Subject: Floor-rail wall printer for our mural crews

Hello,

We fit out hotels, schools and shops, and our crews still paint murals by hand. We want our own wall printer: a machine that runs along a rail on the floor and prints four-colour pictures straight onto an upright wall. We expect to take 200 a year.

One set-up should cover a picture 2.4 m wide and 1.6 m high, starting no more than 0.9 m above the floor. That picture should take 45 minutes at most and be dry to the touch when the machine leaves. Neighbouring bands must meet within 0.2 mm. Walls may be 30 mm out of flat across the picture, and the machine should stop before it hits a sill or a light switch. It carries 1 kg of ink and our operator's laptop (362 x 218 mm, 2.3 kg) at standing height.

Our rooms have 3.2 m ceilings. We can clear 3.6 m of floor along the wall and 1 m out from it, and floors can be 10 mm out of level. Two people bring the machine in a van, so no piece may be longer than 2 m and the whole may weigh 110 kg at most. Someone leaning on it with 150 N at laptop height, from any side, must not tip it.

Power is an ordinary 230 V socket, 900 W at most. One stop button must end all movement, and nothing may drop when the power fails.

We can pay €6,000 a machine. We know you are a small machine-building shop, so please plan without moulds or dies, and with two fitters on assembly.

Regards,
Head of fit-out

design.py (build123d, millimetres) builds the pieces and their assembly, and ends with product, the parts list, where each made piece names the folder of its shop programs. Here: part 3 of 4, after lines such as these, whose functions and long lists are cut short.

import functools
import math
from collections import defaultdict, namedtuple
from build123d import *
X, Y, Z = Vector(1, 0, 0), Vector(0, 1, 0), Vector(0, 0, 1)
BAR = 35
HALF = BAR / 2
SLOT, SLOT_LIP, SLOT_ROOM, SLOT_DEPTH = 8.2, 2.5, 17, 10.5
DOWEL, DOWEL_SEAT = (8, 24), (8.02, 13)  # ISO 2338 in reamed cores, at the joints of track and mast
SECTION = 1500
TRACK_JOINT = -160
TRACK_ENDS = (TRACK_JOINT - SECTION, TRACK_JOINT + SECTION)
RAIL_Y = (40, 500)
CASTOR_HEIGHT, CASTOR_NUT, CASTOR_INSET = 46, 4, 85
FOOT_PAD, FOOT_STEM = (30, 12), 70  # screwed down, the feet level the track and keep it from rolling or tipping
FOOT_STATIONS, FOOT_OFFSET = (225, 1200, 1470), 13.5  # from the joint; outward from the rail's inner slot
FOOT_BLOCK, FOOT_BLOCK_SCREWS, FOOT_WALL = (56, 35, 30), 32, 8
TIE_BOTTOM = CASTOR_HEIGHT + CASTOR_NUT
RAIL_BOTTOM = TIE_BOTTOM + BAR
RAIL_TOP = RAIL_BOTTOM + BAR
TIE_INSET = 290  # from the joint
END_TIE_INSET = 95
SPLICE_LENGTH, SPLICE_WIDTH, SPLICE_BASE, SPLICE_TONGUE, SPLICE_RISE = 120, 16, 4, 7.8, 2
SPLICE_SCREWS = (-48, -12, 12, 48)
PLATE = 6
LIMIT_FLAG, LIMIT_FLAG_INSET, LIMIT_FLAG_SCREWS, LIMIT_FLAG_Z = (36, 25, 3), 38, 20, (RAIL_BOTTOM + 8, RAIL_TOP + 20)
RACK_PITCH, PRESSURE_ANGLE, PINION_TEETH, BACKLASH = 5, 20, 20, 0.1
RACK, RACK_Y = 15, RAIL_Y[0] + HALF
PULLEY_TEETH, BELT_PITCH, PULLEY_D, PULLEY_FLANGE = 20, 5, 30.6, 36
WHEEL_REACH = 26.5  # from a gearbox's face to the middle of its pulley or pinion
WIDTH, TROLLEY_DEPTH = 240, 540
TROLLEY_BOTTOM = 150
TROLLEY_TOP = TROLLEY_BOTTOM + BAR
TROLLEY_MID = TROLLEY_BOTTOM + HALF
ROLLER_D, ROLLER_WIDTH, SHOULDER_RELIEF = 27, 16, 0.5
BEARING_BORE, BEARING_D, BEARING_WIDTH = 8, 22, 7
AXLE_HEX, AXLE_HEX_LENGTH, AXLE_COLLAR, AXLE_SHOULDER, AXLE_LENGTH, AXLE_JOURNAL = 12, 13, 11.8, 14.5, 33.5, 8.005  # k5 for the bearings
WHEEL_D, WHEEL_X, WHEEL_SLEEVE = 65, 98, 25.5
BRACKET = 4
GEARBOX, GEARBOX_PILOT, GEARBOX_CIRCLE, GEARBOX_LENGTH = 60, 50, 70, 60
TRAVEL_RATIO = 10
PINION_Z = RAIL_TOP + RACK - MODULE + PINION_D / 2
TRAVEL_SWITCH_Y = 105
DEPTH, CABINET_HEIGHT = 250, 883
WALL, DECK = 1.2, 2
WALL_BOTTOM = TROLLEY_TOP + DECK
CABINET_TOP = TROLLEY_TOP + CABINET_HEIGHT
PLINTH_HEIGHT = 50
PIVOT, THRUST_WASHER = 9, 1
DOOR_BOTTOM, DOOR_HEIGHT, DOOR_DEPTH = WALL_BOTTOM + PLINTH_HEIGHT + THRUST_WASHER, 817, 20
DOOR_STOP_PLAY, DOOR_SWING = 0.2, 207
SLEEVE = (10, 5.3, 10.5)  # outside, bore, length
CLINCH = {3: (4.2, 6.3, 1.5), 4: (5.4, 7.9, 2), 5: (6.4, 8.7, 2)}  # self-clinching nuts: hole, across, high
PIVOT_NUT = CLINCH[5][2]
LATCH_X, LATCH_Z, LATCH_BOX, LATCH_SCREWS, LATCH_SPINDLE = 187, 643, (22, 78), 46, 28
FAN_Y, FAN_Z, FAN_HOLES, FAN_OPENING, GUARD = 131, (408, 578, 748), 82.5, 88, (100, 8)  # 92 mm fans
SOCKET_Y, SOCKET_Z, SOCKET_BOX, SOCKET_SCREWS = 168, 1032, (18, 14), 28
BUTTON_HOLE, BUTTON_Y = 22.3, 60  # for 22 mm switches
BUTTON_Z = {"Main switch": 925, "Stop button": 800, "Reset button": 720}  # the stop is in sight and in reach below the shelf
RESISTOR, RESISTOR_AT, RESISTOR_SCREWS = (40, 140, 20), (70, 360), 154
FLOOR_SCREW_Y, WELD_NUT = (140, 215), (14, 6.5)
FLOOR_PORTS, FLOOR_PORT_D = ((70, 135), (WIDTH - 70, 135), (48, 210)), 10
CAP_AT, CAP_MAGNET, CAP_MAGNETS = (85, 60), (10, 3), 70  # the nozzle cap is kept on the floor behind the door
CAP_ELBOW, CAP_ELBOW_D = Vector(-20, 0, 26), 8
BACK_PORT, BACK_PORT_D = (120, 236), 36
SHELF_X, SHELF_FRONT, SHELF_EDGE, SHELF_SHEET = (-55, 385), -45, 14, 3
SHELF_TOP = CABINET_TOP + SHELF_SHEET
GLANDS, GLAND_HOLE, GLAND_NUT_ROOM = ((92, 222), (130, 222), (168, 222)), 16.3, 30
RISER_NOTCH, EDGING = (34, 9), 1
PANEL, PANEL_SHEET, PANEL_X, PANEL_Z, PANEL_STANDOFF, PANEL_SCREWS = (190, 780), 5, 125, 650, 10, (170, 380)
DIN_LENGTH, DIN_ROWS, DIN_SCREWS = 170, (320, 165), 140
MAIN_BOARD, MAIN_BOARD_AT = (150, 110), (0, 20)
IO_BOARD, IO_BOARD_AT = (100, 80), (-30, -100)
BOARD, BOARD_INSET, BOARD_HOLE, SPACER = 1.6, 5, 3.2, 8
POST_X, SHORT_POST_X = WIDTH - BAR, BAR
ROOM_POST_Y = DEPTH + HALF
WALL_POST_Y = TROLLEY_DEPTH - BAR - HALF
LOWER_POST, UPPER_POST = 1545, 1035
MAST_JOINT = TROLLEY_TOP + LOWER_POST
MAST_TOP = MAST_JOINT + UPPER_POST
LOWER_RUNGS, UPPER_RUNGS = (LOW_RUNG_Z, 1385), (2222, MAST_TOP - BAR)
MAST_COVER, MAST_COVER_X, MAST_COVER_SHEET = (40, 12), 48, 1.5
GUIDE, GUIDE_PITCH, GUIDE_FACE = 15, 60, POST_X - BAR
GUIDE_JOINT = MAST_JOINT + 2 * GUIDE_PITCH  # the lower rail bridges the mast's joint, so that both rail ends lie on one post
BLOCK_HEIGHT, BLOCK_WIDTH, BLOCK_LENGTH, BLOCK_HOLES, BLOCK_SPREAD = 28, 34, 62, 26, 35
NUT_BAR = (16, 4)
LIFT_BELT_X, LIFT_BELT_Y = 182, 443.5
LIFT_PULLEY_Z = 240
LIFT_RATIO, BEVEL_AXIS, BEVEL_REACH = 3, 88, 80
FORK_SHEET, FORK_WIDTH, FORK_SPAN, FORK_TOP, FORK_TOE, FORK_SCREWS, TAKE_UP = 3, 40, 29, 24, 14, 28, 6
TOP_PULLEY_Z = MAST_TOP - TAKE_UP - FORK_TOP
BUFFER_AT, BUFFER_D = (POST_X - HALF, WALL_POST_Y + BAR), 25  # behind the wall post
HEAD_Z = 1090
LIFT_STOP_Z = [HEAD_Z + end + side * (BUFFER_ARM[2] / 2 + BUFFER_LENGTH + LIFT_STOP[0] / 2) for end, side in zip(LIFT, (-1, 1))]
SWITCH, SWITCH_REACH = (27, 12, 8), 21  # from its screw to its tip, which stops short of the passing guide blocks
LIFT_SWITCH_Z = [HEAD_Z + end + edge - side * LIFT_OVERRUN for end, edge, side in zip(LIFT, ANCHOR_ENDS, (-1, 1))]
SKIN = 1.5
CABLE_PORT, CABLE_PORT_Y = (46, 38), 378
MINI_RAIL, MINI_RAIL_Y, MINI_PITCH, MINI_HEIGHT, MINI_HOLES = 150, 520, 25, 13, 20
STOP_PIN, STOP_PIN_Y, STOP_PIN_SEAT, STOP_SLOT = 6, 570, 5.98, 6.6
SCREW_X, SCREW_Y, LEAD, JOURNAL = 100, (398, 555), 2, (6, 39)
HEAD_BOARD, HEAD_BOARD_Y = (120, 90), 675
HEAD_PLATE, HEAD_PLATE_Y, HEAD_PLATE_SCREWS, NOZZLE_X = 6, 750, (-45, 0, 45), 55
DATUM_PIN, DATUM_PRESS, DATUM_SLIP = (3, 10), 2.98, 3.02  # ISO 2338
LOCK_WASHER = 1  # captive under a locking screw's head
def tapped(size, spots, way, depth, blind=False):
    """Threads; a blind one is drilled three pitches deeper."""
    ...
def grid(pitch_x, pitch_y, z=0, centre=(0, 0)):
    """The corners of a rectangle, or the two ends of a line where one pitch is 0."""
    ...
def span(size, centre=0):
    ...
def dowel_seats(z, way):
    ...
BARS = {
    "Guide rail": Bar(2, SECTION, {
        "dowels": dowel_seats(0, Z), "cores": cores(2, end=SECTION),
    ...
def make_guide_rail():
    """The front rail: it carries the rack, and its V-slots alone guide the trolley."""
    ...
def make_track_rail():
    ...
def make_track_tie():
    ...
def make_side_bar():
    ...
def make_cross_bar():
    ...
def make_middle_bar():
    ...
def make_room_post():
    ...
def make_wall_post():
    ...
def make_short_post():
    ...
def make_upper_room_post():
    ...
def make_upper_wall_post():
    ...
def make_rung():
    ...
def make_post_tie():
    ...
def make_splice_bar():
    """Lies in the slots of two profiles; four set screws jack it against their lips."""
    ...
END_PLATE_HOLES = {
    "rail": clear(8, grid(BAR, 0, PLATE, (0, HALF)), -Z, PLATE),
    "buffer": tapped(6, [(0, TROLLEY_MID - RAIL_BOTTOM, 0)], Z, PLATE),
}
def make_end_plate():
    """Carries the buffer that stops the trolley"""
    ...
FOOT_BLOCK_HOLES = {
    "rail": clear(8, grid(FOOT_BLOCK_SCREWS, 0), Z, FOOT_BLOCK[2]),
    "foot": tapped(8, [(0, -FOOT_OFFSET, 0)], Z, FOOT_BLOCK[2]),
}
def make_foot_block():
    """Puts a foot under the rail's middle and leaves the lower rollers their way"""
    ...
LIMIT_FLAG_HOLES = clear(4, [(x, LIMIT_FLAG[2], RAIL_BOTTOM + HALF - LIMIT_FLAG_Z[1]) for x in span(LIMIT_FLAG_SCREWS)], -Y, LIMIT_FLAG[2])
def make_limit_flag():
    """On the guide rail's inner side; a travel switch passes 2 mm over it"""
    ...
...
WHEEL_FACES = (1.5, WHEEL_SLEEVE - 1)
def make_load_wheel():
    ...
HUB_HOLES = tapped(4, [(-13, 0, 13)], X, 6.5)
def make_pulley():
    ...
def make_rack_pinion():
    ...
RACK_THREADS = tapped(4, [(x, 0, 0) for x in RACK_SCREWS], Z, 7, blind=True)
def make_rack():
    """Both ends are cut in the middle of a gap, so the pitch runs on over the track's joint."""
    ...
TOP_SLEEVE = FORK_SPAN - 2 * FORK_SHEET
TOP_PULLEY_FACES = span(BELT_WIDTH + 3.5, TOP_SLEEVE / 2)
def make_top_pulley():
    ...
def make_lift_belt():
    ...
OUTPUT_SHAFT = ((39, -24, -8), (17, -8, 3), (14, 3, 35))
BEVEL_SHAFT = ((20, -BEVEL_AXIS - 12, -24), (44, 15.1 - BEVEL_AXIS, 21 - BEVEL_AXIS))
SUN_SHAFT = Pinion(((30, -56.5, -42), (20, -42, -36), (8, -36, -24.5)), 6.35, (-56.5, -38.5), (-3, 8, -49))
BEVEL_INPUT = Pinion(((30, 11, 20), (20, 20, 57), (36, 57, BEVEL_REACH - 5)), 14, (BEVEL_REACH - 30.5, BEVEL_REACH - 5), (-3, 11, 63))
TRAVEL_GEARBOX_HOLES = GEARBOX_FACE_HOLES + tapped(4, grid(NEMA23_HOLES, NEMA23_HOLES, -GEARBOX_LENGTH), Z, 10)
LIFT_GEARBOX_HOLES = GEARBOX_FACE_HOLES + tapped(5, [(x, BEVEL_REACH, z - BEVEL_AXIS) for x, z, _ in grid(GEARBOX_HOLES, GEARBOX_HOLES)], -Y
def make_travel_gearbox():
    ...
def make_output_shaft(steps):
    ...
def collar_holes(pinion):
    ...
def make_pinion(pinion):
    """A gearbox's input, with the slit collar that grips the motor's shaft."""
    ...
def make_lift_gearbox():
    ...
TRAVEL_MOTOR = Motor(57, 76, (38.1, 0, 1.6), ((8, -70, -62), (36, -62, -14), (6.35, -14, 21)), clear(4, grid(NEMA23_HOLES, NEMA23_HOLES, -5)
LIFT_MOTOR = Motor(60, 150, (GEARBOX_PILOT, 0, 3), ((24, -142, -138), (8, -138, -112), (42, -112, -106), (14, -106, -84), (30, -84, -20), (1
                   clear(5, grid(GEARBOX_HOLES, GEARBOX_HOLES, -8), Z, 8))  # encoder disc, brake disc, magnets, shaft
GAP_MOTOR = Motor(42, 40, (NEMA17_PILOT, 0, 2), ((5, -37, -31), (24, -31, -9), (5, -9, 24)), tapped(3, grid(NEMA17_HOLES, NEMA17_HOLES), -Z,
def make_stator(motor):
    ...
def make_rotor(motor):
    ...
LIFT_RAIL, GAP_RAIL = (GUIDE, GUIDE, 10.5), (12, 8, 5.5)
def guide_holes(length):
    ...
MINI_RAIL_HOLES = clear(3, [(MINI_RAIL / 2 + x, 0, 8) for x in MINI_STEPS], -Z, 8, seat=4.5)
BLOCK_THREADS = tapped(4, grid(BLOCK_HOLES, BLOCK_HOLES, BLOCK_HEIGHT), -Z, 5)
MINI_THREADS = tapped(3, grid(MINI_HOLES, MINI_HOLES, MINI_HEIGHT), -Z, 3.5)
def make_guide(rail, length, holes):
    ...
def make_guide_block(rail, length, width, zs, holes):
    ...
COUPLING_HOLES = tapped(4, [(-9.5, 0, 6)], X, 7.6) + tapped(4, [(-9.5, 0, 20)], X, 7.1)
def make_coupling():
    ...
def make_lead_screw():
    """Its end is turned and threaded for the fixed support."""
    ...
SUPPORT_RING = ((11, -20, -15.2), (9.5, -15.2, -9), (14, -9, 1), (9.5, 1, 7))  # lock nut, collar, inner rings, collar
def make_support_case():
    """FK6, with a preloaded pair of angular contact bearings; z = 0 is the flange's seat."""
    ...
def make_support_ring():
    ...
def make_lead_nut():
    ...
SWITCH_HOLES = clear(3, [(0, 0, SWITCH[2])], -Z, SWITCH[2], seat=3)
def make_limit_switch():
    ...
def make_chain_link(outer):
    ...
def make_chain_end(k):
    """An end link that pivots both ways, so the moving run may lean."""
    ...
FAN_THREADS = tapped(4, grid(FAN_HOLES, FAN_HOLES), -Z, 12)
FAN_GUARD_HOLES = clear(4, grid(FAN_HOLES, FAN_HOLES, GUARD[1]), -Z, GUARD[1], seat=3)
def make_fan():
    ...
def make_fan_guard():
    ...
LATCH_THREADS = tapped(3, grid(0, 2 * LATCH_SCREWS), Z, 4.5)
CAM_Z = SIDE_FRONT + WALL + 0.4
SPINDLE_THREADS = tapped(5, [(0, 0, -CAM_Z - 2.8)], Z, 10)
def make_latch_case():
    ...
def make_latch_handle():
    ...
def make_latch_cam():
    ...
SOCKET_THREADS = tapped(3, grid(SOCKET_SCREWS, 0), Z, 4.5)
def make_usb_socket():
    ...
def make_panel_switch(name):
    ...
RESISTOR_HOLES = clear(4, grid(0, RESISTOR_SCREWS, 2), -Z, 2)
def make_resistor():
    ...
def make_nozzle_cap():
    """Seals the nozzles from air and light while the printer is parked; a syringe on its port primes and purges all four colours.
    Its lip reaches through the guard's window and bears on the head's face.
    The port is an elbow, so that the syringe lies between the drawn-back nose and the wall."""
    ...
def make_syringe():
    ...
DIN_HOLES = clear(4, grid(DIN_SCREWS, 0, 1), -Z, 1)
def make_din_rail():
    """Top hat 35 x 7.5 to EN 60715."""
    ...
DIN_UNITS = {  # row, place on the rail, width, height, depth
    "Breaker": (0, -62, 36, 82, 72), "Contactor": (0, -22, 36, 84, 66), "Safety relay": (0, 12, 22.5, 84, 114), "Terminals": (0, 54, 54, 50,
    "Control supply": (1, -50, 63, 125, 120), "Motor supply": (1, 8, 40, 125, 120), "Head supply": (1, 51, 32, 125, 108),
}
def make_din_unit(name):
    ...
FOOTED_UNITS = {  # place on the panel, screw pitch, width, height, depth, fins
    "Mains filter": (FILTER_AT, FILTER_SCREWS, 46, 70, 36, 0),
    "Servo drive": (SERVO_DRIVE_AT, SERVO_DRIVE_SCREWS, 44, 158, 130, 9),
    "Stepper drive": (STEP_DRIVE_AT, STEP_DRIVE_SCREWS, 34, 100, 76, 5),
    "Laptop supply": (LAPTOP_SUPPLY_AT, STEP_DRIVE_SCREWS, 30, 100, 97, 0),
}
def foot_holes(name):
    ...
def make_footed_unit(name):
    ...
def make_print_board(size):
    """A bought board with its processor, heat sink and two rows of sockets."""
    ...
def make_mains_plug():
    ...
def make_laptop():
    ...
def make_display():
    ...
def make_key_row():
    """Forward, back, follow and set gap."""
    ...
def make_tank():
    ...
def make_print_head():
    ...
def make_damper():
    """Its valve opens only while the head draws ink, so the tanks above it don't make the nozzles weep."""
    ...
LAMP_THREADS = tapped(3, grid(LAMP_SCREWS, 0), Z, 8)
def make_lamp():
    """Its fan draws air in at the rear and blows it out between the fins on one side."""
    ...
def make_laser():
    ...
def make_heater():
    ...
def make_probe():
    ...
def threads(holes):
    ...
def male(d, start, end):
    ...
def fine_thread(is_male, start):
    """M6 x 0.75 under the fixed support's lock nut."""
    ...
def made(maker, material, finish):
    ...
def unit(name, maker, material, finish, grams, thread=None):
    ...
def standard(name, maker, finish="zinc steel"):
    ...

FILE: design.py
def screw_entry(name):
    """A screw by its name, such as "Cap screw M4x16" or "Black button screw M6x12"."""
    *words, size = name.split()
    kind = words[-2].capitalize()
    d, length = map(int, size[1:].split("x"))
    if kind == "Locking":
        shank = length - LOCK_WASHER
        return unit(f"socket cap screw {size} with captive lock washer", lambda: make_screw(kind, d, shank), "steel", ZINC, 19, male(d, 0, -shank))
    norm = {"Cap": "ISO4762", "Button": "ISO7380", "Sunk": "ISO10642", "Set": "ISO4026"}[kind]
    return standard(f"{norm} {size}", lambda: make_screw(kind, d, length), "blackened steel" if words[0] in ("Black", "Cap", "Set") else "zinc steel")


PROFILE, MACHINED, SHEET, STEEL = "aluminium 6063-T6", "aluminium 6061-T6", "steel DC01", "mild steel S235"
YELLOW, BLACK, SILVER, ZINC = "#e8ae0c paint", "black paint", "aluminium", "zinc steel"
CASTOR = "swivel castor 36 mm, M8 stem, 40 kg"
LOAD_WHEEL = "nylon wheel 65 x 23 with polyurethane tread, on ball bearings"
TOP_IDLER = "idler pulley HTD 5M 20 teeth on ball bearings"
STEPPER_23 = "stepper motor NEMA 23, 1.9 N m, 3 A"
STEPPER_17 = "stepper motor NEMA 17, 0.4 N m, 1 A"
SERVO = "AC servo motor 60 mm, 230 V 400 W, 1.27 N m, with encoder and 24 V spring-applied brake"
PLANETARY = "planetary gearbox 60 mm, 10:1"
RIGHT_ANGLE = "right-angle planetary gearbox 60 mm, 3:1"
LEAD_SCREW = "lead screw Tr8 x 2 with anti-backlash nut, end machined for FK6"
SUPPORT = "fixed support FK6 with angular contact bearings and lock nut, 700 N axial"
CHAIN = "drag chain 15 x 48, R48, pitch 30, with pivoting end links"
LATCH = "flush quarter-turn cabinet latch with detent"

PIECES = {
    "Track rail": made(make_track_rail, PROFILE, SILVER),
    "Track tie": made(make_track_tie, PROFILE, SILVER),
    "Side bar": made(make_side_bar, PROFILE, SILVER),
    "Cross bar": made(make_cross_bar, PROFILE, SILVER),
    "Middle bar": made(make_middle_bar, PROFILE, SILVER),
    "Room post": made(make_room_post, PROFILE, SILVER),
    "Wall post": made(make_wall_post, PROFILE, SILVER),
    "Short post": made(make_short_post, PROFILE, SILVER),
    "Upper room post": made(make_upper_room_post, PROFILE, SILVER),
    "Upper wall post": made(make_upper_wall_post, PROFILE, SILVER),
    "Rung": made(make_rung, PROFILE, SILVER),
    "Post tie": made(make_post_tie, PROFILE, SILVER),
    "Splice bar": made(make_splice_bar, "stainless steel 303", "stainless steel"),
    "End plate": made(make_end_plate, STEEL, BLACK),
    "Limit flag": made(make_limit_flag, STEEL, BLACK),
    "Roller plate": made(make_roller_plate, STEEL, BLACK),
    "Roller": made(make_roller, "acetal (POM)", "black plastic"),
    "Guide roller": made(make_guide_roller, "acetal (POM)", "black plastic"),
    "Axle": made(make_axle, "free-cutting steel 11SMnPb30", ZINC),
    "Eccentric axle": made(make_eccentric_axle, "free-cutting steel 11SMnPb30", ZINC),
    "Wheel hanger": made(make_wheel_hanger, STEEL, BLACK),
    "Travel bracket": made(make_travel_bracket, STEEL, BLACK),
    "Pinion guard": made(make_pinion_guard, SHEET, BLACK),
    "Gusset": made(make_gusset, STEEL, BLACK),
    "Fishplate": made(make_fishplate, STEEL, ZINC),
    "Lower nut bar": made(make_lower_nut_bar, STEEL, ZINC),
    "Upper nut bar": made(make_upper_nut_bar, STEEL, ZINC),
    "Lift bracket": made(make_lift_bracket, STEEL, BLACK),
    "Nip guard": made(make_nip_guard, "PA12", "black plastic"),
    "Lift stop": made(make_lift_stop, MACHINED, SILVER),
    "Top plate": made(make_top_plate, STEEL, ZINC),
    "Idler fork": made(make_idler_fork, SHEET, ZINC),
    "Mast cover": made(make_mast_cover, "aluminium 5052-H32", SILVER),
    "Cabinet floor": made(make_cabinet_floor, SHEET, YELLOW),
    "Cabinet top": made(make_cabinet_top, SHEET, YELLOW),
    "Cabinet back": made(make_cabinet_back, SHEET, YELLOW),
    "Fan side": made(make_fan_side, SHEET, YELLOW),
    "Vent side": made(make_vent_side, SHEET, YELLOW),
    "Plinth": made(make_plinth, SHEET, YELLOW),
    "Door": made(make_door, SHEET, YELLOW),
    "Spacer sleeve": made(make_spacer_sleeve, "acetal (POM)", "black plastic"),
    "Shelf": made(make_shelf, STEEL, YELLOW),
    "Panel": made(make_panel, "aluminium 5052-H32", SILVER),
    "IO board": made(make_io_board, "FR4", "green"),
    "Gap board": made(make_gap_board, "FR4", "green"),
    "Carriage plate": made(make_carriage_plate, MACHINED, SILVER),
    "Belt anchor": made(make_belt_anchor, MACHINED, SILVER),
    "Grip plate": made(make_grip_plate, STEEL, ZINC),
    "Motor mount": made(make_motor_mount, MACHINED, SILVER),
    "Nut block": made(make_nut_block, MACHINED, SILVER),
    "Slide plate": made(make_slide_plate, MACHINED, SILVER),
    "Gap flag": made(make_gap_flag, STEEL, ZINC),
    "Head plate": made(make_head_plate, MACHINED, SILVER),
    "Nozzle guard": made(make_nozzle_guard, "stainless steel 430", "stainless steel"),
    "Carriage cover": made(make_carriage_cover, SHEET, YELLOW),
    "Nose cover": made(make_nose_cover, SHEET, YELLOW),
    "Tank tray": made(make_tank_tray, SHEET, YELLOW),
    "Chain bracket": made(make_chain_bracket, SHEET, YELLOW),
    "Probe holder": made(make_probe_holder, "PA12", "black plastic"),
    "Guide rail": made(make_guide_rail, PROFILE, SILVER),
    "Foot block": made(make_foot_block, MACHINED, SILVER),
    "Buffer arm": made(make_buffer_arm, MACHINED, SILVER),
    "Support block": made(make_support_block, MACHINED, SILVER),
    "Lamp duct": made(make_lamp_duct, "PA12", "black plastic"),

    **{f"T-nut M{d}": unit(f"sliding T-nut for slot 8, M{d}", functools.partial(make_t_nut, d), "steel", ZINC, 9, threads(t_nut_holes(d))) for d in (3, 4, 6, 8)},
    "Thin nut M8": standard("ISO4035 M8", lambda: make_nut(8, 13, CASTOR_NUT)),
    **{f"Lock nut M{size[0]}": standard(f"ISO10511 M{size[0]}", functools.partial(make_nut, *size))
       for size in ((3, 5.5, 2.4, 1.6), (4, 7, 3.2, 1.8), (5, 8, 4.7, 1.5), (8, 13, 6.8, 2.4))},
    **{f"Clinch nut M{d}": standard(f"CLINCH M{d}", functools.partial(make_clinch_nut, d)) for d in CLINCH},
    "Holder stud": standard("STUD M3x10", lambda: make_pin(3, 10)),
    "Gland nut": standard("ISO4035 M16x1.5", lambda: make_nut(16, 24, 8)),
    "Gland": standard("GLAND M16", make_gland, "black plastic"),
    "Thrust washer": standard("NYLON M5", lambda: make_ring(5.3, 10, THRUST_WASHER), "white plastic"),
    "Clip": standard("DIN6799 6", make_clip, "blackened steel"),

    "Stop pin": standard("ISO2338 6x24", lambda: make_pin(STOP_PIN, 24), "steel"),
    "Dowel": standard("ISO2338 8x24", lambda: make_pin(*DOWEL, 0.8), "steel"),
    "Datum pin": standard("ISO2338 3x10", lambda: make_pin(*DATUM_PIN, 0.3), "steel"),
    "Magnet": standard("MAGNET 10x3", lambda: make_pin(*CAP_MAGNET, 0.2), "steel"),
    "Weld nut": unit("hexagon weld nut DIN 929 M8", lambda: make_nut(8, *WELD_NUT), "steel", YELLOW, 6, threads(tapped(8, [(0, 0, 0)], Z, WELD_NUT[1]))),
    "Earth stud": standard("STUD M4x12", lambda: make_pin(4, 12)),
    "Panel standoff": standard("STANDOFF M4x10", lambda: make_ring(4, 7.1, PANEL_STANDOFF)),
    "Cover standoff": standard("STANDOFF M3x8", lambda: make_ring(3, 4.2, SPACER), YELLOW),
    "Bearing inner": standard("BEARING 608", lambda: make_ring(BEARING_BORE, 12.5, BEARING_WIDTH), "steel"),
    "Bearing outer": standard("BEARING 608", lambda: make_ring(13, BEARING_D, BEARING_WIDTH), "steel"),
    "Board spacer": unit("hexagon spacer M3 x 8, male and female", make_spacer, "brass", "brass", 1.2, threads(SPACER_HOLES) + male(3, 0, -5)),
    "Track buffer": unit("rubber buffer 20 x 20, M6 stud", lambda: make_buffer(20, 6, PLATE), "rubber", "black rubber", 12, male(6, 0, -PLATE)),
    "Lift buffer": unit("rubber buffer 25 x 20, M6 stud", lambda: make_buffer(BUFFER_D, 6, 12), "rubber", "black rubber", 20, male(6, 0, -12)),
    "Grommet": unit("open grommet for a 36 mm hole", lambda: make_grommet(BACK_PORT_D, WALL), "rubber", "black rubber", 3),
    "Small grommet": unit("open grommet for a 10 mm hole", lambda: make_grommet(FLOOR_PORT_D, DECK), "rubber", "black rubber", 0.5),
    "Port edging": unit("rubber edge strip for 1.5 mm sheet", lambda: make_edging(CABLE_PORT, 6, SKIN), "rubber", "black rubber", 1),
    "Notch edging": unit("rubber edge strip for 5 mm sheet", lambda: make_edging((RISER_NOTCH[0], 2 * RISER_NOTCH[1]), 3, DECK + SHELF_SHEET, -DECK), "rubber", "black rubber", 1),
    "Levelling foot": unit("levelling foot 30 mm with rubber pad, M8 stem, 150 kg", make_levelling_foot, "steel", "blackened steel", 38, male(8, FOOT_PAD[1] + 5, FOOT_TOP)),
    "Castor fork": unit(CASTOR, make_castor_fork, "steel", "blackened steel", 60, male(8, 0, 20)),
    "Castor wheel": unit(CASTOR, make_castor_wheel, "PA6", "black plastic", 18),
    "Wheel hub": unit(LOAD_WHEEL, lambda: make_hub(WHEEL_SLEEVE, WHEEL_FACES), "steel", "steel", 35),
    "Load wheel": unit(LOAD_WHEEL, make_load_wheel, "PA6", "#a3161a plastic", 75),
    "Pulley": unit("timing pulley HTD 5M 20 teeth, bore 14 with keyway", make_pulley, "aluminium", SILVER, 35, threads(HUB_HOLES)),
    "Top pulley hub": unit(TOP_IDLER, lambda: make_hub(TOP_SLEEVE, TOP_PULLEY_FACES), "steel", "steel", 25),
    "Top pulley": unit(TOP_IDLER, make_top_pulley, "aluminium", SILVER, 22),
    "Rack": unit("steel rack CP5, 15 x 15 x 1500, with machined ends and tapped holes", make_rack, "steel C45", "blackened steel", 2330, threads(RACK_THREADS)),
    "Rack pinion": unit("steel spur gear CP5, 20 teeth, bore 14 with keyway", make_rack_pinion, "steel C45", "blackened steel", 100, threads(HUB_HOLES)),
    "Lift belt": unit("toothed belt HTD 5M x 15, steel cord, 5090 long", make_lift_belt, "rubber", "black rubber", 315),
    "Travel gearbox": unit(PLANETARY, make_travel_gearbox, "steel", SILVER, 650, threads(TRAVEL_GEARBOX_HOLES)),
    "Travel output": unit(PLANETARY, lambda: make_output_shaft(OUTPUT_SHAFT), "steel", "steel", 200),
    "Travel sun": unit(PLANETARY, lambda: make_pinion(SUN_SHAFT), "steel", "steel", 80, threads(collar_holes(SUN_SHAFT))),
    "Travel stator": unit(STEPPER_23, lambda: make_stator(TRAVEL_MOTOR), "steel", BLACK, 750),
    "Travel rotor": unit(STEPPER_23, lambda: make_rotor(TRAVEL_MOTOR), "steel", "steel", 330),
    "Lift gearbox": unit(RIGHT_ANGLE, make_lift_gearbox, "steel", SILVER, 1150, threads(LIFT_GEARBOX_HOLES)),
    "Lift output": unit(RIGHT_ANGLE, lambda: make_output_shaft(BEVEL_SHAFT + OUTPUT_SHAFT), "steel", "steel", 380),
    "Lift input": unit(RIGHT_ANGLE, lambda: make_pinion(BEVEL_INPUT), "steel", "steel", 220, threads(collar_holes(BEVEL_INPUT))),
    "Lift stator": unit(SERVO, lambda: make_stator(LIFT_MOTOR), "aluminium", BLACK, 1300),
    "Lift rotor": unit(SERVO, lambda: make_rotor(LIFT_MOTOR), "steel", "steel", 450),
    "Gap stator": unit(STEPPER_17, lambda: make_stator(GAP_MOTOR), "steel", BLACK, 210, threads(GAP_MOTOR.holes)),
    "Gap rotor": unit(STEPPER_17, lambda: make_rotor(GAP_MOTOR), "steel", "steel", 70),
    "Coupling": unit("flexible beam coupling 19 x 25, bores 5 and 6", make_coupling, "aluminium", SILVER, 15, threads(COUPLING_HOLES)),
    "Support case": unit(SUPPORT, make_support_case, "steel", "blackened steel", 65),
    "Support ring": unit(SUPPORT, make_support_ring, "steel", "steel", 15, fine_thread(False, SUPPORT_RING[0][1])),
    "Lead screw": unit(LEAD_SCREW, make_lead_screw, "stainless steel", "stainless steel", 46, fine_thread(True, JOURNAL[1] - 27)),
    "Lead nut": unit(LEAD_SCREW, make_lead_nut, "brass", "brass", 26),
    **{f"{name.capitalize()} guide": unit(f"linear guide rail HGR15, {length} long", functools.partial(make_guide, LIFT_RAIL, length, guide_holes(length)), "steel", "steel", round(1.45 * length))
       for name, length in GUIDE_LENGTHS.items()},
    "Guide block": unit("linear guide block HGH15CA with wipers", lambda: make_guide_block(LIFT_RAIL, BLOCK_LENGTH, BLOCK_WIDTH, (4.3, BLOCK_HEIGHT), BLOCK_THREADS), "steel", "steel", 180, threads(BLOCK_THREADS)),
    "Gap guide": unit("miniature guide rail MGN12, 150 long", lambda: make_guide(GAP_RAIL, MINI_RAIL, MINI_RAIL_HOLES), "steel", "steel", 97),
    "Gap block": unit("miniature guide block MGN12H", lambda: make_guide_block(GAP_RAIL, 45, 27, (3, MINI_HEIGHT), MINI_THREADS), "steel", "steel", 54, threads(MINI_THREADS)),
    "Limit switch": unit(f"flat inductive proximity switch 24 V NPN, 4 mm on steel, tip {SWITCH_REACH} from its hole", make_limit_switch, "PBT", "dark grey plastic", 12),
    "Chain post end": unit(CHAIN, lambda: make_chain_end(0), "PA6", "black plastic", 10),
    "Chain carriage end": unit(CHAIN, lambda: make_chain_end(1), "PA6", "black plastic", 16),
    "Outer link": unit(CHAIN, lambda: make_chain_link(True), "PA6", "black plastic", 15),
    "Inner link": unit(CHAIN, lambda: make_chain_link(False), "PA6", "black plastic", 15),
    "Fan": unit("fan 92 x 25, 24 V 3 W", make_fan, "PBT", "black plastic", 95, threads(FAN_THREADS)),
    "Fan guard": unit("filter guard for a 92 mm fan", make_fan_guard, "ABS", "black plastic", 32),
    "Latch case": unit(LATCH, make_latch_case, "zinc", "chrome", 110, threads(LATCH_THREADS)),
    "Latch handle": unit(LATCH, make_latch_handle, "zinc", "chrome", 40, threads(SPINDLE_THREADS)),
    "Latch cam": unit("cam 44 mm for an 8 mm square", make_latch_cam, "steel", ZINC, 20),
    "USB socket": unit("panel socket USB B with brass inserts", make_usb_socket, "ABS", "#1f5a32 plastic", 12, threads(SOCKET_THREADS)),
    "Stop button": unit("latching emergency stop switch 22 mm, 2 NC, 10 A", lambda: make_panel_switch("Stop button"), "PA6", "red plastic", 45, male(22, 0, -12)),
    "Main switch": unit("rotary mains switch 22 mm, two poles, 230 V 10 A", lambda: make_panel_switch("Main switch"), "PA6", "black plastic", 40, male(22, 0, -12)),
    "Reset button": unit("push button 22 mm, 1 NO, 24 V", lambda: make_panel_switch("Reset button"), "PA6", "#1c4fa0 plastic", 30, male(22, 0, -12)),
    "Switch nut": unit("ring nut M22 x 1.5", lambda: make_nut(22, 27, 5), "PA6", "black plastic", 2, threads(tapped(22, [(0, 0, 0)], Z, 5))),
    "DIN rail": unit("top-hat rail 35 x 7.5", make_din_rail, "steel", ZINC, 55),
    "Breaker": unit("circuit breaker with 30 mA earth leakage trip, two poles, 230 V C10", lambda: make_din_unit("Breaker"), "PA6", "white plastic", 210),
    "Contactor": unit("contactor, two poles and a mirror contact, 230 V 25 A, coil 24 V", lambda: make_din_unit("Contactor"), "PA6", "light grey plastic", 200),
    "Safety relay": unit("two-channel emergency stop relay 24 V, 6 A, with monitored manual reset", lambda: make_din_unit("Safety relay"), "PA6", "#e8c80c plastic", 190),
    "Braking resistor": unit("aluminium-housed braking resistor 50 ohm 100 W with thermal switch", make_resistor, "aluminium", SILVER, 210),
    "Terminals": unit("terminal blocks for L, N and earth, 2.5 mm2", lambda: make_din_unit("Terminals"), "PA6", "grey plastic", 90),
    "Control supply": unit("enclosed power supply 230 V to 24 V 10 A", lambda: make_din_unit("Control supply"), "aluminium", SILVER, 1000),
    "Motor supply": unit("enclosed power supply 230 V to 48 V 2.5 A", lambda: make_din_unit("Motor supply"), "aluminium", SILVER, 600),
    "Head supply": unit("enclosed power supply 230 V to 42 V 1.6 A", lambda: make_din_unit("Head supply"), "aluminium", SILVER, 510),
    "Mains filter": unit("mains filter 230 V 10 A", lambda: make_footed_unit("Mains filter"), "steel", ZINC, 220),
    "Servo drive": unit("servo drive 230 V 400 W, 8.4 A peak, with braking chopper, dynamic braking, brake and ready outputs", lambda: make_footed_unit("Servo drive"), "PC", "dark grey plastic", 900),
    "Stepper drive": unit("stepper drive 48 V 4.2 A, set to 1.5 A", lambda: make_footed_unit("Stepper drive"), "aluminium", BLACK, 280),
    "Laptop supply": unit("enclosed power supply 230 V to 19 V 3.4 A", lambda: make_footed_unit("Laptop supply"), "aluminium", SILVER, 300),
    "Main board": unit("USB print controller board 24 V 10 W, with RS-485 port and halt input", lambda: make_print_board(MAIN_BOARD), "FR4", "#1c5a9c plastic", 130),
    "Head board": unit("piezo head driver board 42 V 30 W with heat sink", lambda: make_print_board(HEAD_BOARD), "FR4", "#1c5a9c plastic", 110),
    "Mains plug": unit("earthed mains plug 230 V 16 A", make_mains_plug, "PVC", "#d9c24a plastic", 45),
    "Laptop": unit("laptop, 15.6 inch", make_laptop, "ABS", "#1e2024 plastic", 2300),
    "Ferrite": unit("ferrite sleeve for a 4 mm cable", lambda: make_ring(4.2, 13, 26), "PVC", "dark grey plastic", 12),
    "Display": unit("LCD module 1602, 5 V, blue backlight", make_display, "glass", "#3a1fe0 plastic", 35),
    "Key row": unit("key module, four tactile keys in a row", make_key_row, "FR4", "black plastic", 8),
    "Ink tank": unit("opaque ink tank 250 ml with vented cap and dip tube", make_tank, "HDPE", "black plastic", 55),
    "Print head": unit("piezo print head, four channels, 33.8 mm wide", make_print_head, "PPS", "black plastic", 85),
    "Damper": unit("self-sealing ink damper with filter, opens at -1 kPa", make_damper, "PP", "dark grey plastic", 9),
    "Nozzle cap": unit("opaque rubber capping top for the print head, with two magnet pockets and a Luer elbow", make_nozzle_cap, "rubber", "black rubber", 50),
    "Syringe": unit("priming syringe 60 ml, Luer", make_syringe, "PP", "white plastic", 32),
    "UV lamp": unit("air-cooled UV LED lamp 395 nm, 24 V 80 W, with fan", make_lamp, "aluminium", BLACK, 260, threads(LAMP_THREADS)),
    "Laser": unit("red cross laser module 5 V, M12 x 1", make_laser, "brass", BLACK, 20, male(12, 0, -HEAD_PLATE)),
    "Heater": unit("self-adhesive heating pad 24 V 10 W with thermostat and thermal fuse", make_heater, "silicone", "orange rubber", 4),
    "Probe": unit("ultrasonic distance sensor M18, 24 V, 30 to 300 mm, 15 ms, with M12 twin plug", make_probe, "PBT", "black plastic", 55, male(18, -30, 28)),
    "Probe nut": unit("thin nut M18 x 1", lambda: make_nut(18, 22, 4), "PBT", "black plastic", 1, threads(tapped(18, [(0, 0, 0)], Z, 4))),
}


def entry(name):
    return PIECES[name] if name in PIECES else screw_entry(name)


# ---------------------------------------------------------------- where the copies stand, and the order in which they go in

Copy = namedtuple("Copy", "name place body")
places, bodies, joins, order, joints, couples = defaultdict(list), defaultdict(list), [], [], [], []
slotted, waiting = [], []


def at(point, z=Z, x=None):
    return Location(Plane(Vector(point), x_dir=x, z_dir=z))


def spot(place, point=(0, 0, 0)):
    return (place * Pos(Vector(point))).position


def aim(place, way=Z):
    return spot(place, way) - place.position


def copy(piece, place, body):
    places[piece].append(place)
    bodies[body].append(f"{piece}-{len(places[piece])}")
    return Copy(bodies[body][-1], place, body)


def step(steps, copies, way=None, travel=60, **more):
    """Copies go in from that way; the first step of a list needs none."""
    steps.append({"put": [c.name for c in copies], **({"from": list(way), "travel": travel} if way else {}), **more})
    return copies


def put(steps, piece, place, body, way=None, travel=60, **more):
    return step(steps, [copy(piece, place, body)], way, travel, **more)[0]


def put_group(steps, name, own, way=None, travel=60, **more):
    """What was built aside goes in as one."""
    waiting.append({"group": name, "steps": own})
    if steps is order:
        order.extend(waiting)
        waiting.clear()
    steps.append({"put": ["@" + name], **({"from": list(way), "travel": travel} if way else {}), **more})


def put_bar(steps, piece, place, body, way=None, travel=60):
    """A profile goes in with the T-nuts that are slid into it beforehand."""
    own = []
    profile = put(own, piece, place, body)
    slotted.append((profile, BARS[piece], own))
    put_group(steps, f"{profile.name} with its nuts".lower().replace("-", " "), own, way, travel)
    return profile, own


def t_nut(size, point, out):
    """A T-nut in the slot under that point of a profile's face."""
    for profile, (cells, length, *_), own in slotted:
        x, y, z = spot(profile.place.inverse(), point - out * SLOT_LIP)
        if abs(x) < cells * HALF and abs(y) < HALF and 0 < z < length:
            nut = copy(f"T-nut M{size}", at(point, out, aim(profile.place)), profile.body)
            if len(own) > 1 and own[1]["put"][0].startswith("T-nut"):
                own[1]["put"].append(nut.name)
            else:
                own.insert(1, {"put": [nut.name], "from": list(aim(profile.place)), "travel": length})
            return
    raise ValueError(f"no slot at {point}")


def screws(steps, piece, on, holes, slot=None, far=False, reach=6):
    """A screw in each of a copy's holes. slot: how far beyond the hole a T-nut's profile lies; far: the head is at the hole's other end.
    reach: how far the tip backs out."""
    d, length = map(int, piece.split()[-1][1:].split("x"))
    by_way = defaultdict(list)
    for hole in holes:
        head, out = (hole.at + hole.way * hole.depth, hole.way) if far else (hole.at + hole.way * hole.seat, -hole.way)
        head, out = spot(on.place, head), aim(on.place, out)
        by_way[tuple(round(v, 3) for v in out)].append(copy(piece, at(head, out), on.body))
        if slot is not None:
            t_nut(d, head - out * (hole.depth - hole.seat + slot), out)
    for way, copies in by_way.items():
        step(steps, copies, way, length + reach)


def inserts(steps, piece, on, holes, along, join=None):
    """Studs, nuts, standoffs, spacers or buffers at the mouths of holes, pointing along them (1) or away (-1)."""
    copies = [copy(piece, at(spot(on.place, h.at), aim(on.place, h.way * along)), on.body) for h in holes]
    if join:
        joins.extend([c.name, on.name, join] for c in copies)
    return step(steps, copies, aim(on.place, -holes[0].way), 20)


def hinge(name, on, point, axis, **more):
    joints.append({"name": name, "type": "hinge", "on": on, "moves": name, "at": list(point), "axis": list(axis), **more})


def splice(points, out, along, body):
    """Splice bars slid half into the slots of one section."""
    return step(order, [copy("Splice bar", at(p - out * (SLOT_LIP + SPLICE_BASE), out, along), body) for p in points], along, SPLICE_LENGTH)


def lock_splices(bars):
    rise = SLOT_LIP + SPLICE_BASE - SLOT_DEPTH + 10
    step(order, [copy("Set screw M6x10", b.place * Pos(x, 0, rise), b.body) for b in bars for x in SPLICE_SCREWS], aim(bars[0].place), 16)


def put_dowels(steps, profile, holes):
    """Half in a profile's cores, on retaining compound; the next profile slides over the other half."""
    pins = [copy("Dowel", at(spot(profile.place, hole.at + hole.way * (DOWEL[1] / 2)), aim(profile.place, -hole.way)), profile.body) for hole in holes]
    joins.extend([pin.name, profile.name, "glue"] for pin in step(steps, pins, aim(pins[0].place), 20))


def put_support(steps, pieces, place, under):
    """A foot or a castor, screwed in from below with its jam nut."""
    own = []
    step(own, [copy(piece, place, "track") for piece in pieces])
    put(own, "Thin nut M8", Pos(under - Z * CASTOR_NUT), "track", Z, 30)
    put_group(steps, f"support {len(places['Thin nut M8'])}", own, -Z, 30)


def build_section(side):
    """The left (-1) or the right (1) half of the track; places count from the joint."""
    steps = []
    rails = [put_bar(steps, piece, at((TRACK_JOINT, y, RAIL_BOTTOM + HALF), X * side, Y), "track", Z)[0] for piece, y in zip(("Guide rail", "Track rail"), RAIL_Y)]
    put(steps, "Rack", Pos(TRACK_JOINT + min(side, 0) * SECTION, RACK_Y, RAIL_TOP), "track", Z)
    screws(steps, "Cap screw M4x30", rails[0], BARS["Guide rail"].holes["rack"], far=side > 0, reach=16)
    for reach, outward in ((TIE_INSET, -side), (SECTION - END_TIE_INSET, side)):
        tie, _ = put_bar(steps, "Track tie", at((TRACK_JOINT + side * reach, RAIL_Y[outward < 0], TIE_BOTTOM + HALF), Y * outward, X * outward), "track", -Z)
        screws(steps, "Locking screw M8x35", tie, BARS["Track tie"].holes["rails"], slot=0, reach=16)
        for hole in BARS["Track tie"].holes["castors"]:
            mouth = spot(tie.place, hole.at)
            t_nut(8, mouth, -Z)
            put_support(steps, ("Castor fork", "Castor wheel"), Pos(mouth - Z * CASTOR_NUT), mouth)
    for y, inward in zip(RAIL_Y, (1, -1)):
        for reach in FOOT_STATIONS:
            shoe = put(steps, "Foot block", at((TRACK_JOINT + side * reach, y + inward * HALF, RAIL_BOTTOM - FOOT_BLOCK[2]), Z, X * inward), "track", -Z)
            screws(steps, "Bright cap screw M8x40", shoe, FOOT_BLOCK_HOLES["rail"], slot=0)
            mouth = spot(shoe.place, FOOT_BLOCK_HOLES["foot"][0].at)
            put_support(steps, ("Levelling foot",), Pos(mouth.X, mouth.Y, 0), mouth)
    return steps, rails


def build_track():
    section, rails = build_section(-1)
    for rail in rails:
        put_dowels(section, rail, dowel_seats(0, Z))
    put_group(order, "left section", section)
    bars = [splice([Vector(TRACK_JOINT, y, RAIL_BOTTOM + HALF) + out * BAR for y in RAIL_Y], out, X, "track") for out in (-Y, Y)]
    section, rails = build_section(1)
    put_group(order, "right section", section, X, 100)
    for some in bars:
        lock_splices(some)
    return rails


def close_track():
    for end, side in zip(TRACK_ENDS, (-1, 1)):
        flag = put(order, "Limit flag", Pos(end - side * LIMIT_FLAG_INSET, RAIL_Y[0] + BAR, LIMIT_FLAG_Z[1]), "track", Z)
        screws(order, "Black button screw M4x10", flag, LIMIT_FLAG_HOLES, slot=0)
        plate = put(order, "End plate", at((end, RAIL_Y[0], RAIL_BOTTOM), X * side, Y * side), "track", X * side)
        screws(order, "Button screw M8x25", plate, END_PLATE_HOLES["rail"])
        inserts(order, "Track buffer", plate, END_PLATE_HOLES["buffer"], -1)


def put_roller(steps, name, piece, axle_piece, place):
    """A roller with two bearings, on its axle. The axle is pressed into the first bearing while a sleeve backs its inner ring through the empty second seat.
    The second bearing follows under a flat punch that bears on both its rings, with axle and roller on a stepped anvil; no press force passes the balls."""
    own = []
    wheel = put(own, piece, place * Pos(0, 0, AXLE_SHOULDER), name)
    rings = [[copy(ring, place * Pos(0, 0, AXLE_SHOULDER + z), body) for ring, body in (("Bearing inner", "tower"), ("Bearing outer", name))] for z in (0, ROLLER_WIDTH - BEARING_WIDTH)]
    step(own, rings[0], -aim(place), 20)
    pin = put(own, axle_piece, place, "tower", -aim(place), 25)
    step(own, rings[1], aim(place), 20)
    joins.extend(pair for inner, outer in rings for pair in ([inner.name, pin.name, "press"], [outer.name, wheel.name, "press"]))
    put(own, "Clip", place * Pos(0, 0, CLIP_Z), "tower", -aim(place, X), 15)
    put_group(steps, name, own, aim(place), 20)
    hinge(name, "tower", spot(place, (0, 0, AXLE_SHOULDER + ROLLER_WIDTH / 2)), Y)
    return wheel


def rolls_on(wheel, rail):
    couples.append({"follows": wheel.body, "drive": "travel", "between": [wheel.name, rail.name], "friction": True})


def put_drive(steps, axis, wheel, bracket, holes, place, pinion, collar, motor_place, motor, screw, ratio):
    """Gearbox, motor and the pinion of the travel or the pulley of the lift, on their bracket."""
    name, wheel_body, rotor_body = axis.capitalize(), f"{axis} {wheel.split()[-1].lower()}", f"{axis} rotor"
    parts = [(f"{name} gearbox", place, "tower"), (f"{name} output", place, wheel_body), (*pinion, rotor_body)]
    _, output, pinion = step(steps, [copy(*part) for part in parts], -aim(place), 50)
    screws(steps, "Cap screw M5x12", bracket, holes["gearbox"])
    stator, rotor = step(steps, [copy(f"{name} stator", motor_place, "tower"), copy(f"{name} rotor", motor_place, rotor_body)], -aim(motor_place), 40)
    joins.append([pinion.name, rotor.name, "clamp"])
    screws(steps, screw, stator, motor.holes, reach=motor.length)
    screws(steps, "Cap screw M4x12", pinion, collar_holes(collar)[:1], reach=GEARBOX / 2)
    screws(steps, "Set screw M4x6", put(steps, wheel, place, wheel_body, aim(place), 35), HUB_HOLES)
    hinge(wheel_body, "tower", spot(place, (0, 0, -10)), Y)
    hinge(rotor_body, "tower", spot(motor_place, (0, 0, -30)), aim(motor_place))
    couples.append({"follows": rotor_body, "drive": wheel_body, "ratio": ratio, "between": [pinion.name, output.name], "unit": True})


def put_switches(steps, spots, body, slot=None):
    for place in spots:
        switch = put(steps, "Limit switch", place, body, aim(place), 15)
        screws(steps, "Cap screw M3x12", switch, SWITCH_HOLES, slot)


def put_corners(tower, end, y, out, piece, rail):
    """Two roller plates with their rollers, on the front or the rear of the trolley."""
    for side, x, inward in (("left", 0, X), ("right", WIDTH, -X)):
        corner, flipped = [], inward.cross(Z).dot(out) < 0
        plate = put(corner, "Roller plate", at(Vector(x, y, TROLLEY_TOP) + out * (PLATE * flipped), inward.cross(Z), inward), "tower")
        for level, drop, pin in zip(("upper", "lower"), ROLLER_DROPS, ("Axle", "Eccentric axle")):
            place = at(Vector(x, y, TROLLEY_TOP - drop) + inward * HALF, -out, inward)
            rolls_on(put_roller(corner, f"{end} {side} {level} roller", piece, pin, place), rail)
        screws(corner, "Black button screw M6x12", plate, ROLLER_PLATE_HOLES["axles"], far=flipped)
        put_group(tower, f"{end} {side} corner", corner, out)
        screws(tower, "Button screw M8x25", plate, ROLLER_PLATE_HOLES["core"], far=flipped)
        screws(tower, "Button screw M8x16", plate, ROLLER_PLATE_HOLES["slot"], slot=0, far=flipped)


def build_trolley(tower, rails):
    left, _ = put_bar(tower, "Side bar", at((HALF, 0, TROLLEY_MID), Y, X), "tower")
    put_bar(tower, "Cross bar", at((BAR, TROLLEY_DEPTH - HALF, TROLLEY_MID), X, -Y), "tower", X)
    right, _ = put_bar(tower, "Side bar", at((WIDTH - HALF, 0, TROLLEY_MID), Y, X), "tower", X)
    put_corners(tower, "rear", TROLLEY_DEPTH, Y, "Roller", rails[1])

    hanger = put(tower, "Wheel hanger", at((WHEEL_X, TROLLEY_DEPTH - BAR, TROLLEY_MID), -Y, X), "tower", -Y)
    screws(tower, "Black button screw M6x20", hanger, HANGER_HOLES["bar"], slot=0)
    place = at(spot(hanger.place, HANGER_HOLES["wheel"][0].at), -Y, -Z)
    _, wheel = step(tower, [copy("Wheel hub", place, "tower"), copy("Load wheel", place, "load wheel")], -Y)
    put(tower, "Black button screw M8x35", place * Pos(0, 0, WHEEL_SLEEVE), "tower", -Y, 45)
    hinge("load wheel", "tower", spot(place, (0, 0, WHEEL_SLEEVE / 2)), Y)
    rolls_on(wheel, rails[1])

    put_bar(tower, "Cross bar", at((BAR, HALF, TROLLEY_MID), X, -Y), "tower", -Y)
    put_corners(tower, "front", 0, -Y, "Guide roller", rails[0])
    middle, _ = put_bar(tower, "Middle bar", at((BAR, ROOM_POST_Y, TROLLEY_MID), X, -Y), "tower", Z)
    put_switches(tower, [at((x, TRAVEL_SWITCH_Y, TROLLEY_BOTTOM), -Z, -Y) for x in (HALF, WIDTH - HALF)], "tower", slot=0)
    return left, middle, right


def build_travel_drive():
    """It is lowered into the rack, and screwed tight with a tenth of backlash."""
    drive, place = [], at((WIDTH / 2, RACK_Y + WHEEL_REACH, PINION_Z), -Y, -Z)
    bracket = put(drive, "Travel bracket", Pos(place.position - Y * BRACKET), "tower")
    put_drive(drive, "travel", "Rack pinion", bracket, TRAVEL_BRACKET_HOLES, place, ("Travel sun", place), SUN_SHAFT,
              place * Pos(0, 0, -GEARBOX_LENGTH) * Rot(Z=90), TRAVEL_MOTOR, "Cap screw M4x12", -TRAVEL_RATIO)
    screws(drive, "Button screw M4x6", put(drive, "Pinion guard", bracket.place, "tower", -Y), PINION_GUARD_HOLES)
    put_group(order, "travel drive", drive, Z, 100)
    screws(order, "Black button screw M6x12", bracket, TRAVEL_SLOTS, slot=0)
    couples.append({"follows": "travel pinion", "drive": "travel", "ratio": 360 / (PINION_TEETH * RACK_PITCH), "between": ["Rack pinion-1", "Rack-2"]})


BRIDGE_SCREWS = (GUIDE_JOINT - MAST_JOINT) // GUIDE_PITCH


def put_ladder(steps, room_piece, wall_piece, foot, rungs, level):
    """Two posts with their rungs, the guide on its nut bar, and the lift's stop and switch at that end."""
    room, _ = put_bar(steps, room_piece, Pos(POST_X, ROOM_POST_Y, foot), "tower")
    for z in rungs:
        put(steps, "Rung", at((POST_X + HALF, ROOM_POST_Y + HALF, z), Y, Z), "tower", Y)
    wall, own = put_bar(steps, wall_piece, Pos(POST_X, WALL_POST_Y, foot), "tower", Y)
    upper = level == "upper"
    away = Z if upper else -Z
    put(own, f"{level.capitalize()} nut bar", at((GUIDE_FACE + SLOT_LIP + NUT_BAR[1], WALL_POST_Y, MAST_JOINT), -X, away), "tower", -away, NUT_BAR_LENGTHS[level])
    screws(steps, "Bright cap screw M8x40", room, BARS[room_piece].holes["rungs"], reach=16)
    screws(steps, "Bright cap screw M8x40", wall, BARS[wall_piece].holes["rungs"], reach=16)
    guide = put(steps, f"{level.capitalize()} guide", at((GUIDE_FACE, WALL_POST_Y, GUIDE_JOINT), -X, away), "tower", -X)
    screws(steps, "Cap screw M4x18", guide, guide_holes(GUIDE_LENGTHS[level])[0 if upper else BRIDGE_SCREWS:])
    stop = put(steps, "Lift stop", at((BUFFER_AT[0], WALL_POST_Y + HALF, LIFT_STOP_Z[upper]), Y, Z), "tower", Y)
    screws(steps, "Bright cap screw M8x40", stop, STOP_HOLES, slot=0)
    put_switches(steps, [at((POST_X - HALF, WALL_POST_Y - HALF, LIFT_SWITCH_Z[upper]), -Y, -X)], "tower", slot=0)
    return room, wall, guide

def build_lower_mast(tower, left, middle, right):
    ladder = []
    room, wall, guide = put_ladder(ladder, "Room post", "Wall post", TROLLEY_TOP, LOWER_RUNGS, "lower")
    put_dowels(ladder, wall, BARS["Wall post"].holes["dowels"])
    put_group(tower, "lower mast", ladder, Z, 100)
    put_bar(tower, "Short post", Pos(SHORT_POST_X, ROOM_POST_Y, TROLLEY_TOP), "tower", Z, 100)
    for profile, holes in ((left, BARS["Side bar"].holes["posts"][:1]), (middle, BARS["Middle bar"].holes["posts"]), (right, BARS["Side bar"].holes["posts"])):
        screws(tower, "Bright cap screw M8x40", profile, holes, reach=16)
    own = []
    tie = put(own, "Post tie", at((SHORT_POST_X + BAR, ROOM_POST_Y, MAST_JOINT - HALF), X, Y), "tower")
    screws(own, "Button screw M8x16", tie, [hole._replace(seat=-SLOT_LIP) for hole in BARS["Post tie"].holes["cores"]])
    put_group(tower, "post tie", own, Z)  # its screws' heads slide down the posts' slots, and are tightened through the key holes
    fishplate = put(tower, "Fishplate", at(spot(room.place, (BAR, 0, LOWER_POST)), X, Y), "tower", X)
    screws(tower, "Button screw M8x16", fishplate, FISHPLATE_HOLES[:1], slot=0)

    drive, face = [], Vector(LIFT_BELT_X, LIFT_BELT_Y - WHEEL_REACH, LIFT_PULLEY_Z)
    bracket = put(drive, "Lift bracket", Pos(face), "tower")
    neck = at(face - Y * BEVEL_AXIS, Z, -X)
    put_drive(drive, "lift", "Pulley", bracket, LIFT_BRACKET_HOLES, at(face, Y, -X), ("Lift input", neck), BEVEL_INPUT, at(spot(neck, (0, 0, BEVEL_REACH)), -Z, X), LIFT_MOTOR, "Cap screw M5x16", LIFT_RATIO)
    put_group(tower, "lift drive", drive, X, 150)
    screws(tower, "Black button screw M6x16", bracket, LIFT_BRACKET_HOLES["foot"], slot=0)
    guard = put(tower, "Nip guard", at((LIFT_BELT_X, WALL_POST_Y - HALF, LIFT_PULLEY_Z), -Y, X), "tower", Z)
    screws(tower, "Cap screw M4x16", guard, NIP_HOLES, slot=0, reach=NIP_DEPTH)
    gusset = put(tower, "Gusset", at((WIDTH, ROOM_POST_Y + POST_SPAN / 2, TROLLEY_MID), X, Y), "tower", X)
    screws(tower, "Button screw M8x16", gusset, GUSSET_HOLES, slot=0)
    return fishplate, guide


def build_upper_mast(fishplate, lower_guide):
    step(order, [copy("Guide block", at((GUIDE_FACE, WALL_POST_Y, z), -X, Z), "carriage") for z in span(2 * BLOCK_SPREAD, HEAD_Z)], Z, GUIDE_JOINT - HEAD_Z + 100)
    bars = [splice([Vector(x, y, MAST_JOINT) + out * HALF for x in span(BAR, POST_X)], out, Z, "tower") for y, out in ((ROOM_POST_Y, -Y), (WALL_POST_Y, Y))]
    ladder, head = [], []
    put_ladder(ladder, "Upper room post", "Upper wall post", MAST_JOINT, UPPER_RUNGS, "upper")
    axle_at = Vector(LIFT_BELT_X, LIFT_BELT_Y, TOP_PULLEY_Z)
    screws(head, "Button screw M5x25", put(head, "Idler fork", Pos(axle_at), "tower"), FORK_HOLES["tension"], far=True)
    hub = at(axle_at - Y * (TOP_SLEEVE / 2), Y, X)
    _, pulley = step(head, [copy("Top pulley hub", hub, "tower"), copy("Top pulley", hub, "top pulley")], -Z, 40)
    put(head, "Button screw M8x40", at(axle_at - Y * (FORK_SPAN / 2), -Y), "tower", -Y, 46)
    put(head, "Lock nut M8", at(axle_at + Y * (FORK_SPAN / 2), Y, X), "tower", Y, 15)
    plate = put(head, "Top plate", Pos(POST_X, WALL_POST_Y, MAST_TOP), "tower", Z)
    inserts(head, "Lock nut M5", plate, TOP_PLATE_HOLES["fork"], -1)
    put_group(ladder, "mast head", head, Z, 80)
    screws(ladder, "Button screw M8x16", plate, TOP_PLATE_HOLES["post"])
    put_group(order, "upper mast", ladder, Z, 150)
    for some in bars:
        lock_splices(some)
    # These two are tightened while a guide block stands across the rails' joint and lines the ends up.
    screws(order, "Cap screw M4x18", lower_guide, guide_holes(GUIDE_LENGTHS["lower"])[:BRIDGE_SCREWS])
    screws(order, "Button screw M8x16", fishplate, FISHPLATE_HOLES[1:], slot=0)
    put(order, "Lift belt", at((LIFT_BELT_X, LIFT_BELT_Y, LIFT_PULLEY_Z), -Y, X), "tower", in_place="wound")
    hinge("top pulley", "tower", axle_at, Y)
    couples.append({"follows": "lift pulley", "drive": "lift", "ratio": 360 / (PULLEY_TEETH * BELT_PITCH), "between": ["Pulley-1", "Belt anchor-1"], "belt": "Lift belt-1"})
    couples.append({"follows": "top pulley", "drive": "lift pulley", "between": [pulley.name, "Pulley-1"], "belt": "Lift belt-1"})


def put_board(steps, piece, size, place):
    """A board on spacers that stand on the place."""
    board = put(steps, piece, place * Pos(0, 0, SPACER), "nose" if piece == "Head board" else "tower", aim(place), 30)
    screws(steps, "Button screw M3x6", board, board_holes(size))


PANEL_PLACE = at((PANEL_X, DEPTH - PANEL_STANDOFF, PANEL_Z), -Y, X)


def on_panel(x, y, z=0):
    return PANEL_PLACE * Pos(x, y, PANEL_SHEET + z)


def build_panel():
    steps = []
    panel = put(steps, "Panel", PANEL_PLACE, "tower")
    for row, y in enumerate(DIN_ROWS):
        rail = put(steps, "DIN rail", on_panel(0, y), "tower", -Y)
        screws(steps, "Button screw M4x6", rail, DIN_HOLES)
        for name, (its_row, x, *_) in DIN_UNITS.items():
            if its_row == row:
                joins.append([put(steps, name, on_panel(x, y), "tower", -Y, 20).name, rail.name, "snap"])
    for name, (centre, *_) in FOOTED_UNITS.items():
        screws(steps, "Button screw M4x8", put(steps, name, on_panel(*centre), "tower", -Y), foot_holes(name))
    inserts(steps, "Board spacer", panel, PANEL_HOLES["boards"], -1)
    put_board(steps, "Main board", MAIN_BOARD, on_panel(*MAIN_BOARD_AT))
    put_board(steps, "IO board", IO_BOARD, on_panel(*IO_BOARD_AT))
    put_group(order, "panel", steps, -Y, DEPTH + 20)
    screws(order, "Button screw M4x12", panel, PANEL_HOLES["cabinet"])


def put_earth_stud(steps, on, holes):
    stud, = inserts(steps, "Earth stud", on, holes, 1, "press")
    put(steps, "Lock nut M4", stud.place * Pos(0, 0, WALL), on.body, aim(stud.place), 15)


def put_with_nuts(steps, piece, place, way, *tables):
    """A sheet of the cabinet, whose clinch nuts are pressed in before it is welded."""
    own = []
    sheet = put(own, piece, place, "tower")
    for holes in tables:
        inserts(own, "Clinch nut M5", sheet, holes, -1, "press")
    put_group(steps, piece.lower(), own, way)
    return sheet


def build_cabinet(side_bars):
    case = []
    floor = put(case, "Cabinet floor", Pos(0, 0, TROLLEY_TOP), "tower")
    inserts(case, "Weld nut", floor, FLOOR_HOLES["trolley"], -1, "weld")
    back = put(case, "Cabinet back", Pos(0, DEPTH, WALL_BOTTOM), "tower", Z)
    fan_side = put(case, "Fan side", Pos(0, 0, WALL_BOTTOM), "tower", -X)
    vent_side = put(case, "Vent side", Pos(WIDTH, 0, WALL_BOTTOM), "tower", X)
    plinth = put_with_nuts(case, "Plinth", Pos(0, 0, WALL_BOTTOM), -Y, PLINTH_HOLES)
    top = put_with_nuts(case, "Cabinet top", Pos(0, 0, CABINET_TOP - DECK), Z, TOP_HOLES["shelf"], TOP_HOLES["pivot"])
    seams = [(plinth, floor), (fan_side, back), (vent_side, back), *((wall, end) for wall in (back, fan_side, vent_side) for end in (floor, top))]
    joins.extend([a.name, b.name, "weld"] for a, b in seams)  # TIG stitches, before the powder coat
    inserts(case, "Panel standoff", back, BACK_HOLES["standoffs"], 1, "press")
    put_earth_stud(case, back, BACK_HOLES["earth"])
    put(case, "Grommet", at((BACK_PORT[0], DEPTH, BACK_PORT[1]), -Y), "tower", -Y, 15)
    step(case, [copy("Small grommet", floor.place * Pos(hole.at), "tower") for hole in FLOOR_HOLES["ports"]], Z, 15)
    put(case, "Button screw M5x8", at(spot(plinth.place, PLINTH_HOLES[0].at) - Z * PIVOT_NUT, -Z), "tower", -Z, 2 * PLINTH_HEIGHT)
    put(case, "USB socket", at((0, SOCKET_Y, SOCKET_Z), -X, Y), "tower", -X, 30)
    screws(case, "Button screw M3x5", fan_side, FAN_SIDE_HOLES["socket"])
    put_group(order, "cabinet", case, path=[[0, 0, 50], [0, -DEPTH - 20, 0]])
    for profile in side_bars:
        screws(order, "Locking screw M8x35", profile, BARS["Side bar"].holes["cabinet"], reach=16)
    screws(order, "Button screw M6x10", back, BACK_HOLES["posts"] + BACK_HOLES["mast earth"], slot=0)

    shelf = put(order, "Shelf", Pos(0, 0, SHELF_TOP), "tower", Z)
    screws(order, "Button screw M5x8", shelf, SHELF_HOLES["cabinet"])
    inserts(order, "Gland", shelf, SHELF_HOLES["glands"], -1)
    step(order, [copy("Gland nut", at((x, y, CABINET_TOP), -Z, X), "tower") for x, y in GLANDS], -Z, 15)
    put(order, "Notch edging", Pos(MAST_COVER_X, DEPTH, CABINET_TOP - DECK), "tower", Z, 15)
    for z in FAN_Z:
        put(order, "Fan", at((WALL, FAN_Y, z), -X, Y), "tower", path=[[BAR, 0, 0], [0, -DEPTH, 0]])
        guard = put(order, "Fan guard", at((0, FAN_Y, z), -X, Y), "tower", -X)
        screws(order, "Black button screw M4x16", guard, FAN_GUARD_HOLES)
    build_panel()
    resistor = put(order, "Braking resistor", at((WIDTH - WALL, *RESISTOR_AT), -X, Y), "tower", path=[[-BAR, 0, 0], [0, -DEPTH, 0]])
    screws(order, "Button screw M4x10", vent_side, VENT_SIDE_HOLES["resistor"])
    inserts(order, "Lock nut M4", resistor, RESISTOR_HOLES, -1)
    for piece, z in BUTTON_Z.items():
        place = at((WIDTH, BUTTON_Y, z), X, Y)
        put(order, piece, place, "tower", X)
        put(order, "Switch nut", place * Pos(0, 0, -WALL - 5), "tower", -X, 45)
    foot = Vector(MAST_COVER_X, DEPTH, SHELF_TOP)
    step(order, [copy("Spacer sleeve", at(foot + hole.at + Y * hole.depth, Y), "tower") for hole in MAST_COVER_HOLES], -Y, 20)
    cover = put(order, "Mast cover", Pos(foot), "tower", -Y)
    screws(order, "Button screw M4x20", cover, MAST_COVER_HOLES, slot=MAST_COVER[1] - MAST_COVER_SHEET)

    kit = []
    cap = put(kit, "Nozzle cap", Pos(*CAP_AT, WALL_BOTTOM), "tower")
    for magnet in step(kit, [copy("Magnet", cap.place * Pos(point), "tower") for point in grid(CAP_MAGNETS, 0)], -Z, 10):
        joins.extend([[magnet.name, cap.name, "glue"], [magnet.name, floor.name, "magnet"]])
    joins.append([put(kit, "Syringe", at(spot(cap.place, CAP_ELBOW + X * (CAP_ELBOW_D / 2)), X, Y), "tower", X, 15).name, cap.name, "press"])
    put_group(order, "priming kit", kit, path=[[0, 0, PLINTH_HEIGHT + 10], [0, -DEPTH, 0]])

    put(order, "Thrust washer", Pos(PIVOT, PIVOT, DOOR_BOTTOM - THRUST_WASHER), "tower", Z, 10)
    leaf = []
    door = put(leaf, "Door", Pos(0, 0, DOOR_BOTTOM), "door")
    put_earth_stud(leaf, door, DOOR_HOLES["earth"])
    latch = at((LATCH_X, 0, LATCH_Z), -Y, X)
    spindle = latch * Pos(0, LATCH_SPINDLE, 0)
    step(leaf, [copy("Latch case", latch, "door"), copy("Latch handle", spindle, "latch")], -Y)
    screws(leaf, "Button screw M3x5", door, DOOR_HOLES["latch"])
    put(leaf, "Latch cam", spindle, "latch", Y, 15)
    put(leaf, "Button screw M5x8", at(spot(spindle, (0, 0, -CAM_Z - 3)), Y), "latch", Y, 16)
    put_group(order, "door", leaf, path=[[0, 0, 3.5], [-12, 0, 0], [0, -30, 0], [0, 0, -10], [0, -70, 0]])
    put(order, "Spacer sleeve", Pos(PIVOT, PIVOT, CABINET_TOP - DECK - SLEEVE[2]), "tower", -Y, 30)
    put(order, "Button screw M5x20", Pos(PIVOT, PIVOT, CABINET_TOP + PIVOT_NUT), "tower", Z, 26)
    # Both pivot screws are tightened on thread locker.
    hinge("door", "tower", (PIVOT, PIVOT, DOOR_BOTTOM), -Z, range=[0, DOOR_SWING], after={"latch": 90}, holds_by="hand")
    hinge("latch", "door", spindle.position, Y, range=[0, 90], holds_by=["Latch handle-1", "Latch case-1"])
